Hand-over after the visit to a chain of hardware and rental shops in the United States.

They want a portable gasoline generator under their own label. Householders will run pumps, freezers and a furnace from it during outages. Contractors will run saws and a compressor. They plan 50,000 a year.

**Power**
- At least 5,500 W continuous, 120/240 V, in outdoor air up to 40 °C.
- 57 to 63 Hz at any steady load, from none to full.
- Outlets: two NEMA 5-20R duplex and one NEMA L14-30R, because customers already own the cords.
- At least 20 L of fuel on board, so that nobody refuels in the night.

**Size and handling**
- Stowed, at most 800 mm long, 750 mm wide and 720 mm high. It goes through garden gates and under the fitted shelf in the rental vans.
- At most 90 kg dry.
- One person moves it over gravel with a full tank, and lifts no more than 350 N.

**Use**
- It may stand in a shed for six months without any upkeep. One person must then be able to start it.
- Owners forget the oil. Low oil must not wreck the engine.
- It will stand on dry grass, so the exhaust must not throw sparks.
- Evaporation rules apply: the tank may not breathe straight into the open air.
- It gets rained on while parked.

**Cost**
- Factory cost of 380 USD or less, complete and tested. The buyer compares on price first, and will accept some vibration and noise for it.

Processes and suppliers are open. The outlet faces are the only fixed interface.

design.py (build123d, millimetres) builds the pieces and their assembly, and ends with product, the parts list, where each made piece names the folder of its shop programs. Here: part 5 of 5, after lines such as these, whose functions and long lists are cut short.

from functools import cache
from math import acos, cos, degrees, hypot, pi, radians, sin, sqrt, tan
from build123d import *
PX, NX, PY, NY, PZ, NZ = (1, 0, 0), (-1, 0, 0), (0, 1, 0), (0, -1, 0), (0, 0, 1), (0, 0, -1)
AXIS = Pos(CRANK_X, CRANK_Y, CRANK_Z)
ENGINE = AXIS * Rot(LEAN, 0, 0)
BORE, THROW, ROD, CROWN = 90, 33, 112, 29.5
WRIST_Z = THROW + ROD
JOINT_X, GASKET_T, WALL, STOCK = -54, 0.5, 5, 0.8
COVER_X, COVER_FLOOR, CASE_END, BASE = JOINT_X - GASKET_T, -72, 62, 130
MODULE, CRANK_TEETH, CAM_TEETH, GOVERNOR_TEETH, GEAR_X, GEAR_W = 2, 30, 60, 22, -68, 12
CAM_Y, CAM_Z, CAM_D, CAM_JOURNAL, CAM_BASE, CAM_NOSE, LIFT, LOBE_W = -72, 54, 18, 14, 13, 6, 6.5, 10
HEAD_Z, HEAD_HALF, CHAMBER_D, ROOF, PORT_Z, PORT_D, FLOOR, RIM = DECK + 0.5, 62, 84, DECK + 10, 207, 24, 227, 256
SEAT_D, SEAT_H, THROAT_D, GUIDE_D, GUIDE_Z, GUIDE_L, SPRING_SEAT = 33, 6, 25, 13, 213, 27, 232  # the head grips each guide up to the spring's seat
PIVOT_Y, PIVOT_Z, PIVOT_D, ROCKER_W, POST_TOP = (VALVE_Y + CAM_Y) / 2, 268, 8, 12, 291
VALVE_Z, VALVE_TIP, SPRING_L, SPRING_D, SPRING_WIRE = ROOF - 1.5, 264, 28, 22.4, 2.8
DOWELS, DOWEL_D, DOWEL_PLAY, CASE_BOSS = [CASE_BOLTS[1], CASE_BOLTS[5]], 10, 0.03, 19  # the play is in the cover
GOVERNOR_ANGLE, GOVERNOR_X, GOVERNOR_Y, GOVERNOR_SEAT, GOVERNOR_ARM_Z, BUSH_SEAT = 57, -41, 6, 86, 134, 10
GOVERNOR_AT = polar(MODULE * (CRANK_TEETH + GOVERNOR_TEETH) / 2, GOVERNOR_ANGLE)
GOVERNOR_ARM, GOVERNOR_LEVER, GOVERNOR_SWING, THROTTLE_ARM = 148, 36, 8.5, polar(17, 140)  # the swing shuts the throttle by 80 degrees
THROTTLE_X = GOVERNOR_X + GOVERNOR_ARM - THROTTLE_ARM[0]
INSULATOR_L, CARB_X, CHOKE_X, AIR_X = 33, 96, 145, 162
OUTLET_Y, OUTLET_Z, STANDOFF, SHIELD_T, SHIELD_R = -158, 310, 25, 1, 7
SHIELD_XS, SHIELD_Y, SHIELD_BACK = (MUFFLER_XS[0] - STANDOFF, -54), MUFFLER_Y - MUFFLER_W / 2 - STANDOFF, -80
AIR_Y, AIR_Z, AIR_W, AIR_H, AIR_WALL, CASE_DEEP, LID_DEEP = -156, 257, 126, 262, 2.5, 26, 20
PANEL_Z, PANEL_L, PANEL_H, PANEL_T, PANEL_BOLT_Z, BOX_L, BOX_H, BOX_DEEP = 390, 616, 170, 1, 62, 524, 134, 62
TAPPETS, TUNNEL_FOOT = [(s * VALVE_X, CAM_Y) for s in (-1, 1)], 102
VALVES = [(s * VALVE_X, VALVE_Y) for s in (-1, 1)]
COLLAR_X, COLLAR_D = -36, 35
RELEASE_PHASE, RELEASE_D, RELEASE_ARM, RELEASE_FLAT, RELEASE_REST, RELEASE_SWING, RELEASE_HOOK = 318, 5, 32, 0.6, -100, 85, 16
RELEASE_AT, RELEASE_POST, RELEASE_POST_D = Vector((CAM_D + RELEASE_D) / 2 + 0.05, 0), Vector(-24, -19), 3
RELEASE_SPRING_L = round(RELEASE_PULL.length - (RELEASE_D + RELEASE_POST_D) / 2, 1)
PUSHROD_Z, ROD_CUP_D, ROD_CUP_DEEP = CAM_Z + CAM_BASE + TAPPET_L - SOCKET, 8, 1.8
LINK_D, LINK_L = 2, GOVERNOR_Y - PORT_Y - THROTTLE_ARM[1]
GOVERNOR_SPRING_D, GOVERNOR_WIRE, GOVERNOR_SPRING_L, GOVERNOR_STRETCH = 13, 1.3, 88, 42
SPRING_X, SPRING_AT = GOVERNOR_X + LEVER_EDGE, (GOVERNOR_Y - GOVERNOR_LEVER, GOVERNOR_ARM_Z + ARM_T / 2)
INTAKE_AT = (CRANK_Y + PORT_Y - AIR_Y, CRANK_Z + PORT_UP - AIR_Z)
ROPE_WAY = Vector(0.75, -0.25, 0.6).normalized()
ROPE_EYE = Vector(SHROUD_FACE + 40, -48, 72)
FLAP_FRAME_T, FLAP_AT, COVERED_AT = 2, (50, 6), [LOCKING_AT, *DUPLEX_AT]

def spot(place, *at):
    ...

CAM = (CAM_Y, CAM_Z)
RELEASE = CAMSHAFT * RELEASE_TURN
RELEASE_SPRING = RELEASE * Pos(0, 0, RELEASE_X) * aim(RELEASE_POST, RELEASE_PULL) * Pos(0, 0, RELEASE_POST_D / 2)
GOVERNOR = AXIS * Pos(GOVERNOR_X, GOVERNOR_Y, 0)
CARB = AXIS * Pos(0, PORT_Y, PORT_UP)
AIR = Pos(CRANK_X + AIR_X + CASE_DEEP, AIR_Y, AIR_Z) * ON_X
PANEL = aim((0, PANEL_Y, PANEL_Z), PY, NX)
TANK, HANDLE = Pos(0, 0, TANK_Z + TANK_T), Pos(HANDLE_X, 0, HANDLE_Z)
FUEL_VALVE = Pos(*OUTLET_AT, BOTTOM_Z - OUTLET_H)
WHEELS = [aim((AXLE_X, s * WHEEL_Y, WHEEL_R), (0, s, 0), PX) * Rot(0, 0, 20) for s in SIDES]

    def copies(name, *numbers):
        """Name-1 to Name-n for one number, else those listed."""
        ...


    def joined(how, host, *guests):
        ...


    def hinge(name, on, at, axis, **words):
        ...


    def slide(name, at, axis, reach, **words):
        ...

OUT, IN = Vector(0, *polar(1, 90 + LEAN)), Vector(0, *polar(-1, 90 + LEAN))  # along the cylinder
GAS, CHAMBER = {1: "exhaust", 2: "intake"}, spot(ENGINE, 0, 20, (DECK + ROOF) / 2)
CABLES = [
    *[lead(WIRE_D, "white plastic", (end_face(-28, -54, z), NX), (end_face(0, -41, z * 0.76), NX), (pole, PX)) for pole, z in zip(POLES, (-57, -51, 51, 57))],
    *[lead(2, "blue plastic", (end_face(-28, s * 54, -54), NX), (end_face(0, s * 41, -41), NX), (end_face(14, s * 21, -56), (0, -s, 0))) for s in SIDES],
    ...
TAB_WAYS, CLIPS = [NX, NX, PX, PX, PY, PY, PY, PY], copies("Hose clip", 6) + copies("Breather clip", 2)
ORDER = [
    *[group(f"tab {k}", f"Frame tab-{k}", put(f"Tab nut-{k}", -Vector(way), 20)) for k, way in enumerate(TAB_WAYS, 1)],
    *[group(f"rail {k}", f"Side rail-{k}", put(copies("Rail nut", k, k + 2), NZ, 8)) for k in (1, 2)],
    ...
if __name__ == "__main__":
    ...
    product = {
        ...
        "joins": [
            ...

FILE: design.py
            *joined("weld", "Hoop-2", "Cross member-2", *copies("Axle bracket", 2), *copies("Frame tab", 1, 2, 7, 8)),
            *[j for k in (1, 2) for j in joined("weld", f"Side rail-{k}", *copies("Rail nut", k, k + 2)) + joined("weld", f"Handle bracket-{k}", f"Pivot nut-{k}")],
            *[[f"Tab nut-{k}", f"Frame tab-{k}", "weld"] for k in range(1, 9)],
            *joined("weld", "Tank top-1", "Tank bottom-1", "Filler neck-1", *copies("Gauge nut", 2)), *joined("weld", "Tank bottom-1", "Outlet nut-1", "Vent pipe-1"),
            *joined("weld", "Muffler shell-1", "Inlet cap-1", "Outlet cap-1", "Baffle-1", "Muffler bracket-1", *copies("Standoff", 5)),
            *joined("weld", "Outlet cap-1", "Tail pipe-1", "Standoff-6"), *joined("weld", "Exhaust pipe-1", "Inlet cap-1", "Exhaust flange-1"),
            ["Shield end-1", "Muffler shield-1", "weld"], *joined("weld", "Fan shroud-1", *copies("Shroud nut", 3)),
            ["Vent valve-1", "Vent pipe-1", "solder"],  # brazed
            ["Crankcase-1", "Liner-1", "overmould"], *joined("press", "Connecting rod-1", *copies("Dowel", 3, 4)),
            *joined("press", "Crankcase-1", "Main bearing-1", "Oil seal-1", "Governor bush-1", *copies("Dowel", 2)),
            *joined("press", "Crankcase cover-1", "Main bearing-2", "Oil seal-2", "Governor pin-1"),
            *joined("press", "Cylinder head-1", *copies("Valve seat", 2), *copies("Valve guide", 2)),
            *joined("press", "Crankshaft-1", "Crank gear-1", "Main bearing inner ring-1"),
            *joined("press", "Camshaft-1", "Cam gear-1", *copies("Cam lobe", 2), "Release collar-1"), ["Release post-1", "Cam gear-1", "press"],
            *joined("press", "Breather grommet-1", "Rocker cover-1", "Breather-1"), ["Handle buffer-1", "Handle stop-1", "snap"], *joined("clamp", "Throttle link-1", *copies("Link clip", 2)),
            ["Cup pin-1", "Flywheel-1", "press"], ["End bearing-1", "Bearing carrier-1", "press"], ["End bearing inner ring-1", "Rotor-1", "press"],
            *[[f"Tyre-{k}", f"Wheel hub-{k}", "press"] for k in (1, 2)], *joined("press", "Handle-1", "Grip-1", *copies("Handle plug", 2)), ["Plug cap-1", "Spark plug-1", "press"],
            *[[f"Hairpin clip-{k}", f"Axle pin-{k}", "snap"] for k in (1, 2)],
            *[[clip, shell, "clamp"] for clip in copies("Lid clip", 2) for shell in ("Air case-1", "Air lid-1")],
            *[[clip, f"{on}-1", "clamp"] for clip, on in zip(CLIPS, ("Fuel valve", "Carburettor", "Vent pipe", "Canister", "Canister", "Air case", "Air case", "Breather"))],
            *joined("snap", "Panel-1", "Run switch-1", "Meter-1"),
        ],
        "joints": [
            hinge("crank", "frame", spot(AXIS, 0, 0, 0), NX),  # clockwise from the starter
            hinge("rod", "crank", spot(ENGINE, 0, 0, THROW), PX),
            slide("piston", spot(ENGINE, 0, 0, WRIST_Z), OUT, [-2 * THROW, 0]),
            hinge("cam", "frame", spot(ENGINE, 0, *CAM), NX),
            hinge("release", "cam", spot(RELEASE * Pos(RELEASE_AT), 0, 0, COLLAR_X), PX, range=[0, RELEASE_SWING], holds_by="load"),  # it flies out as the engine fires
            *[slide(f"{gas} tappet", spot(ENGINE, *TAPPETS[k - 1], 90), OUT, [0, LIFT]) for k, gas in GAS.items()],
            *[hinge(f"{gas} pushrod", f"{gas} tappet", spot(ENGINE, *TAPPETS[k - 1], PUSHROD_Z + 2), tuple(OUT)) for k, gas in GAS.items()],
            *[hinge(f"{gas} rocker", "frame", spot(ENGINE, TAPPETS[k - 1][0], PIVOT_Y, PIVOT_Z), NX, range=[0, 13]) for k, gas in GAS.items()],
            *[slide(f"{gas} valve", spot(ENGINE, *VALVES[k - 1], FLOOR), IN, [0, LIFT + 0.5]) for k, gas in GAS.items()],
            hinge("governor", "frame", spot(AXIS, GEAR_X, *GOVERNOR_AT), NX),
            slide("sleeve", spot(AXIS, -50, *GOVERNOR_AT), PX, [0, 3.5]),
            hinge("arm", "frame", spot(GOVERNOR, 0, 0, 100), NZ, range=[0, GOVERNOR_SWING], holds_by="load"),  # the flyweights move it against the spring
            hinge("link", "arm", spot(GOVERNOR, GOVERNOR_ARM, 0, GOVERNOR_ARM_Z + 1), PZ),
            hinge("throttle", "frame", spot(CARB, THROTTLE_X, 0, 0), PZ),
            hinge("choke", "frame", spot(CARB, CHOKE_X, 0, 0), NZ, range=[0, 75]),
            # The grip stays on its rope, whose reel and pawls turn the crank and whose spring winds it back
            slide("rope", spot(AXIS, *ROPE_EYE), ROPE_WAY, [0, 1200], comes_out=True, holds_by="hand"),
            hinge("fuel", "frame", spot(FUEL_VALVE, 8, 0, -24), PX, range=[0, 90]),
            hinge("handle", "frame", spot(HANDLE, 0, 0, 0), NY, range=[0, 90], holds_by="hand"),
            hinge("near wheel", "frame", spot(WHEELS[0], 0, 0, 0), PY),
            hinge("far wheel", "frame", spot(WHEELS[1], 0, 0, 0), PY),
            # A spring in each outlet cover shuts its flap
            *[hinge(f"flap {k}", "frame", spot(PANEL, x, y + FLAP_AT[0], PANEL_T + FLAP_AT[1]), PX, range=[0, 90], holds_by="hand") for k, (x, y) in enumerate(COVERED_AT, 1)],
        ],
        "stops": [
            {"joint": "handle", "at": 0, "between": ["Handle-1", "Handle buffer-1"]}, {"joint": "handle", "at": 90, "between": ["Handle-1", "Handle bracket-1"]},
            *[{"joint": "release", "at": at, "between": ["Release lever-1", "Cam gear-1"]} for at in (0, RELEASE_SWING)],
            *[{"joint": f"flap {k}", "at": at, "between": [f"Outlet flap-{k}", f"Outlet cover-{k}"]} for k in (1, 2, 3) for at in (0, 90)],
        ],
        "loops": [
            {"between": ["rod", "piston"], "at": spot(ENGINE, 0, 0, WRIST_Z), "axis": PX},
            {"between": ["link", "throttle"], "at": spot(GOVERNOR, GOVERNOR_ARM, -LINK_L, GOVERNOR_ARM_Z + 1), "axis": PZ},
        ],
        "couples": [
            {"follows": "cam", "drive": "crank", "ratio": -CRANK_TEETH / CAM_TEETH, "between": ["Cam gear-1", "Crank gear-1"]},
            {"follows": "governor", "drive": "crank", "ratio": -CRANK_TEETH / GOVERNOR_TEETH, "between": ["Governor gear-1", "Crank gear-1"]},
        ],
        "followers": [
            {"joint": "exhaust tappet", "between": ["Tappet-1", "Cam lobe-1", "Release lever-1"], "toward": -1}, {"joint": "intake tappet", "between": ["Tappet-2", "Cam lobe-2"], "toward": -1},
            *[{"joint": f"{gas} {joint}", "between": [f"{a}-{k}", f"{b}-{k}"], "toward": -1}
              for k, gas in GAS.items() for joint, a, b in (("rocker", "Adjuster", "Pushrod"), ("valve", "Valve", "Rocker"))],
            {"joint": "sleeve", "between": ["Governor sleeve-1", "Governor shaft-1"], "toward": 1},  # it is the sleeve that drives the shaft
        ],
        "springs": [
            *[{"copy": f"Valve spring-{k}", "from": ["frame", spot(ENGINE, *VALVES[k - 1], SPRING_SEAT)], "to": [f"{gas} valve", spot(ENGINE, *VALVES[k - 1], SPRING_SEAT + SPRING_L)]} for k, gas in GAS.items()],
            {"copy": "Release spring-1", "from": ["cam", spot(RELEASE_SPRING, 0, 0, 0)], "to": ["release", spot(RELEASE_SPRING, 0, 0, RELEASE_SPRING_L)]},
            {"copy": "Governor spring-1", "from": ["arm", spot(AXIS, SPRING_X, *SPRING_AT)], "to": ["frame", spot(AXIS, SPRING_X + GOVERNOR_SPRING_L, *SPRING_AT)]},
        ],
        "tolerances": {name: {"features": [{"at": (x, *p), "position": 0.04} for p in DOWELS]} for name, x in (("Crankcase", JOINT_X + 2), ("Crankcase cover", COVER_X - 2))},
        "cables": CABLES,
        "order": ORDER,
        "show": [
            {"move": {"choke": 75}, "seconds": 0.5}, {"move": {"rope": 900, "crank": 720}, "seconds": 1},
            {"move": {"rope": 0, "crank": 1080, "release": RELEASE_SWING, "arm": 7, "choke": 0}, "seconds": 1, "steady": True}, {"move": {"crank": 2160, "arm": 4}, "seconds": 1.8, "steady": True},
            {"move": {"fuel": 90, "arm": 0, "release": 0}, "seconds": 0.8}, {"move": {"handle": 90}, "seconds": 1.2},
        ],
        "carries": [{"on": ["Tank bottom-1"], "newtons": 190}],  # a full tank

        "spec": {"grams": 80000, "volts": 240, "watts": 5500, "hot": {"Muffler shell-1": 450}, "loads": [{"joint": "handle", "newtons": 350}], "flows": [
            {"of": "air", "bar": 0.1, "in": spot(AIR, *INTAKE_AT, -CASE_DEEP + 1), "out": CHAMBER, "open": {"intake valve": LIFT}, "shut": {"intake valve": 0}, "bore": 4},
            {"of": "exhaust gas", "bar": 3, "in": CHAMBER, "out": (SHIELD_XS[0] + 8, OUTLET_Y, OUTLET_Z), "open": {"exhaust valve": LIFT}, "shut": {"exhaust valve": 0}, "bore": 4}]},
    }
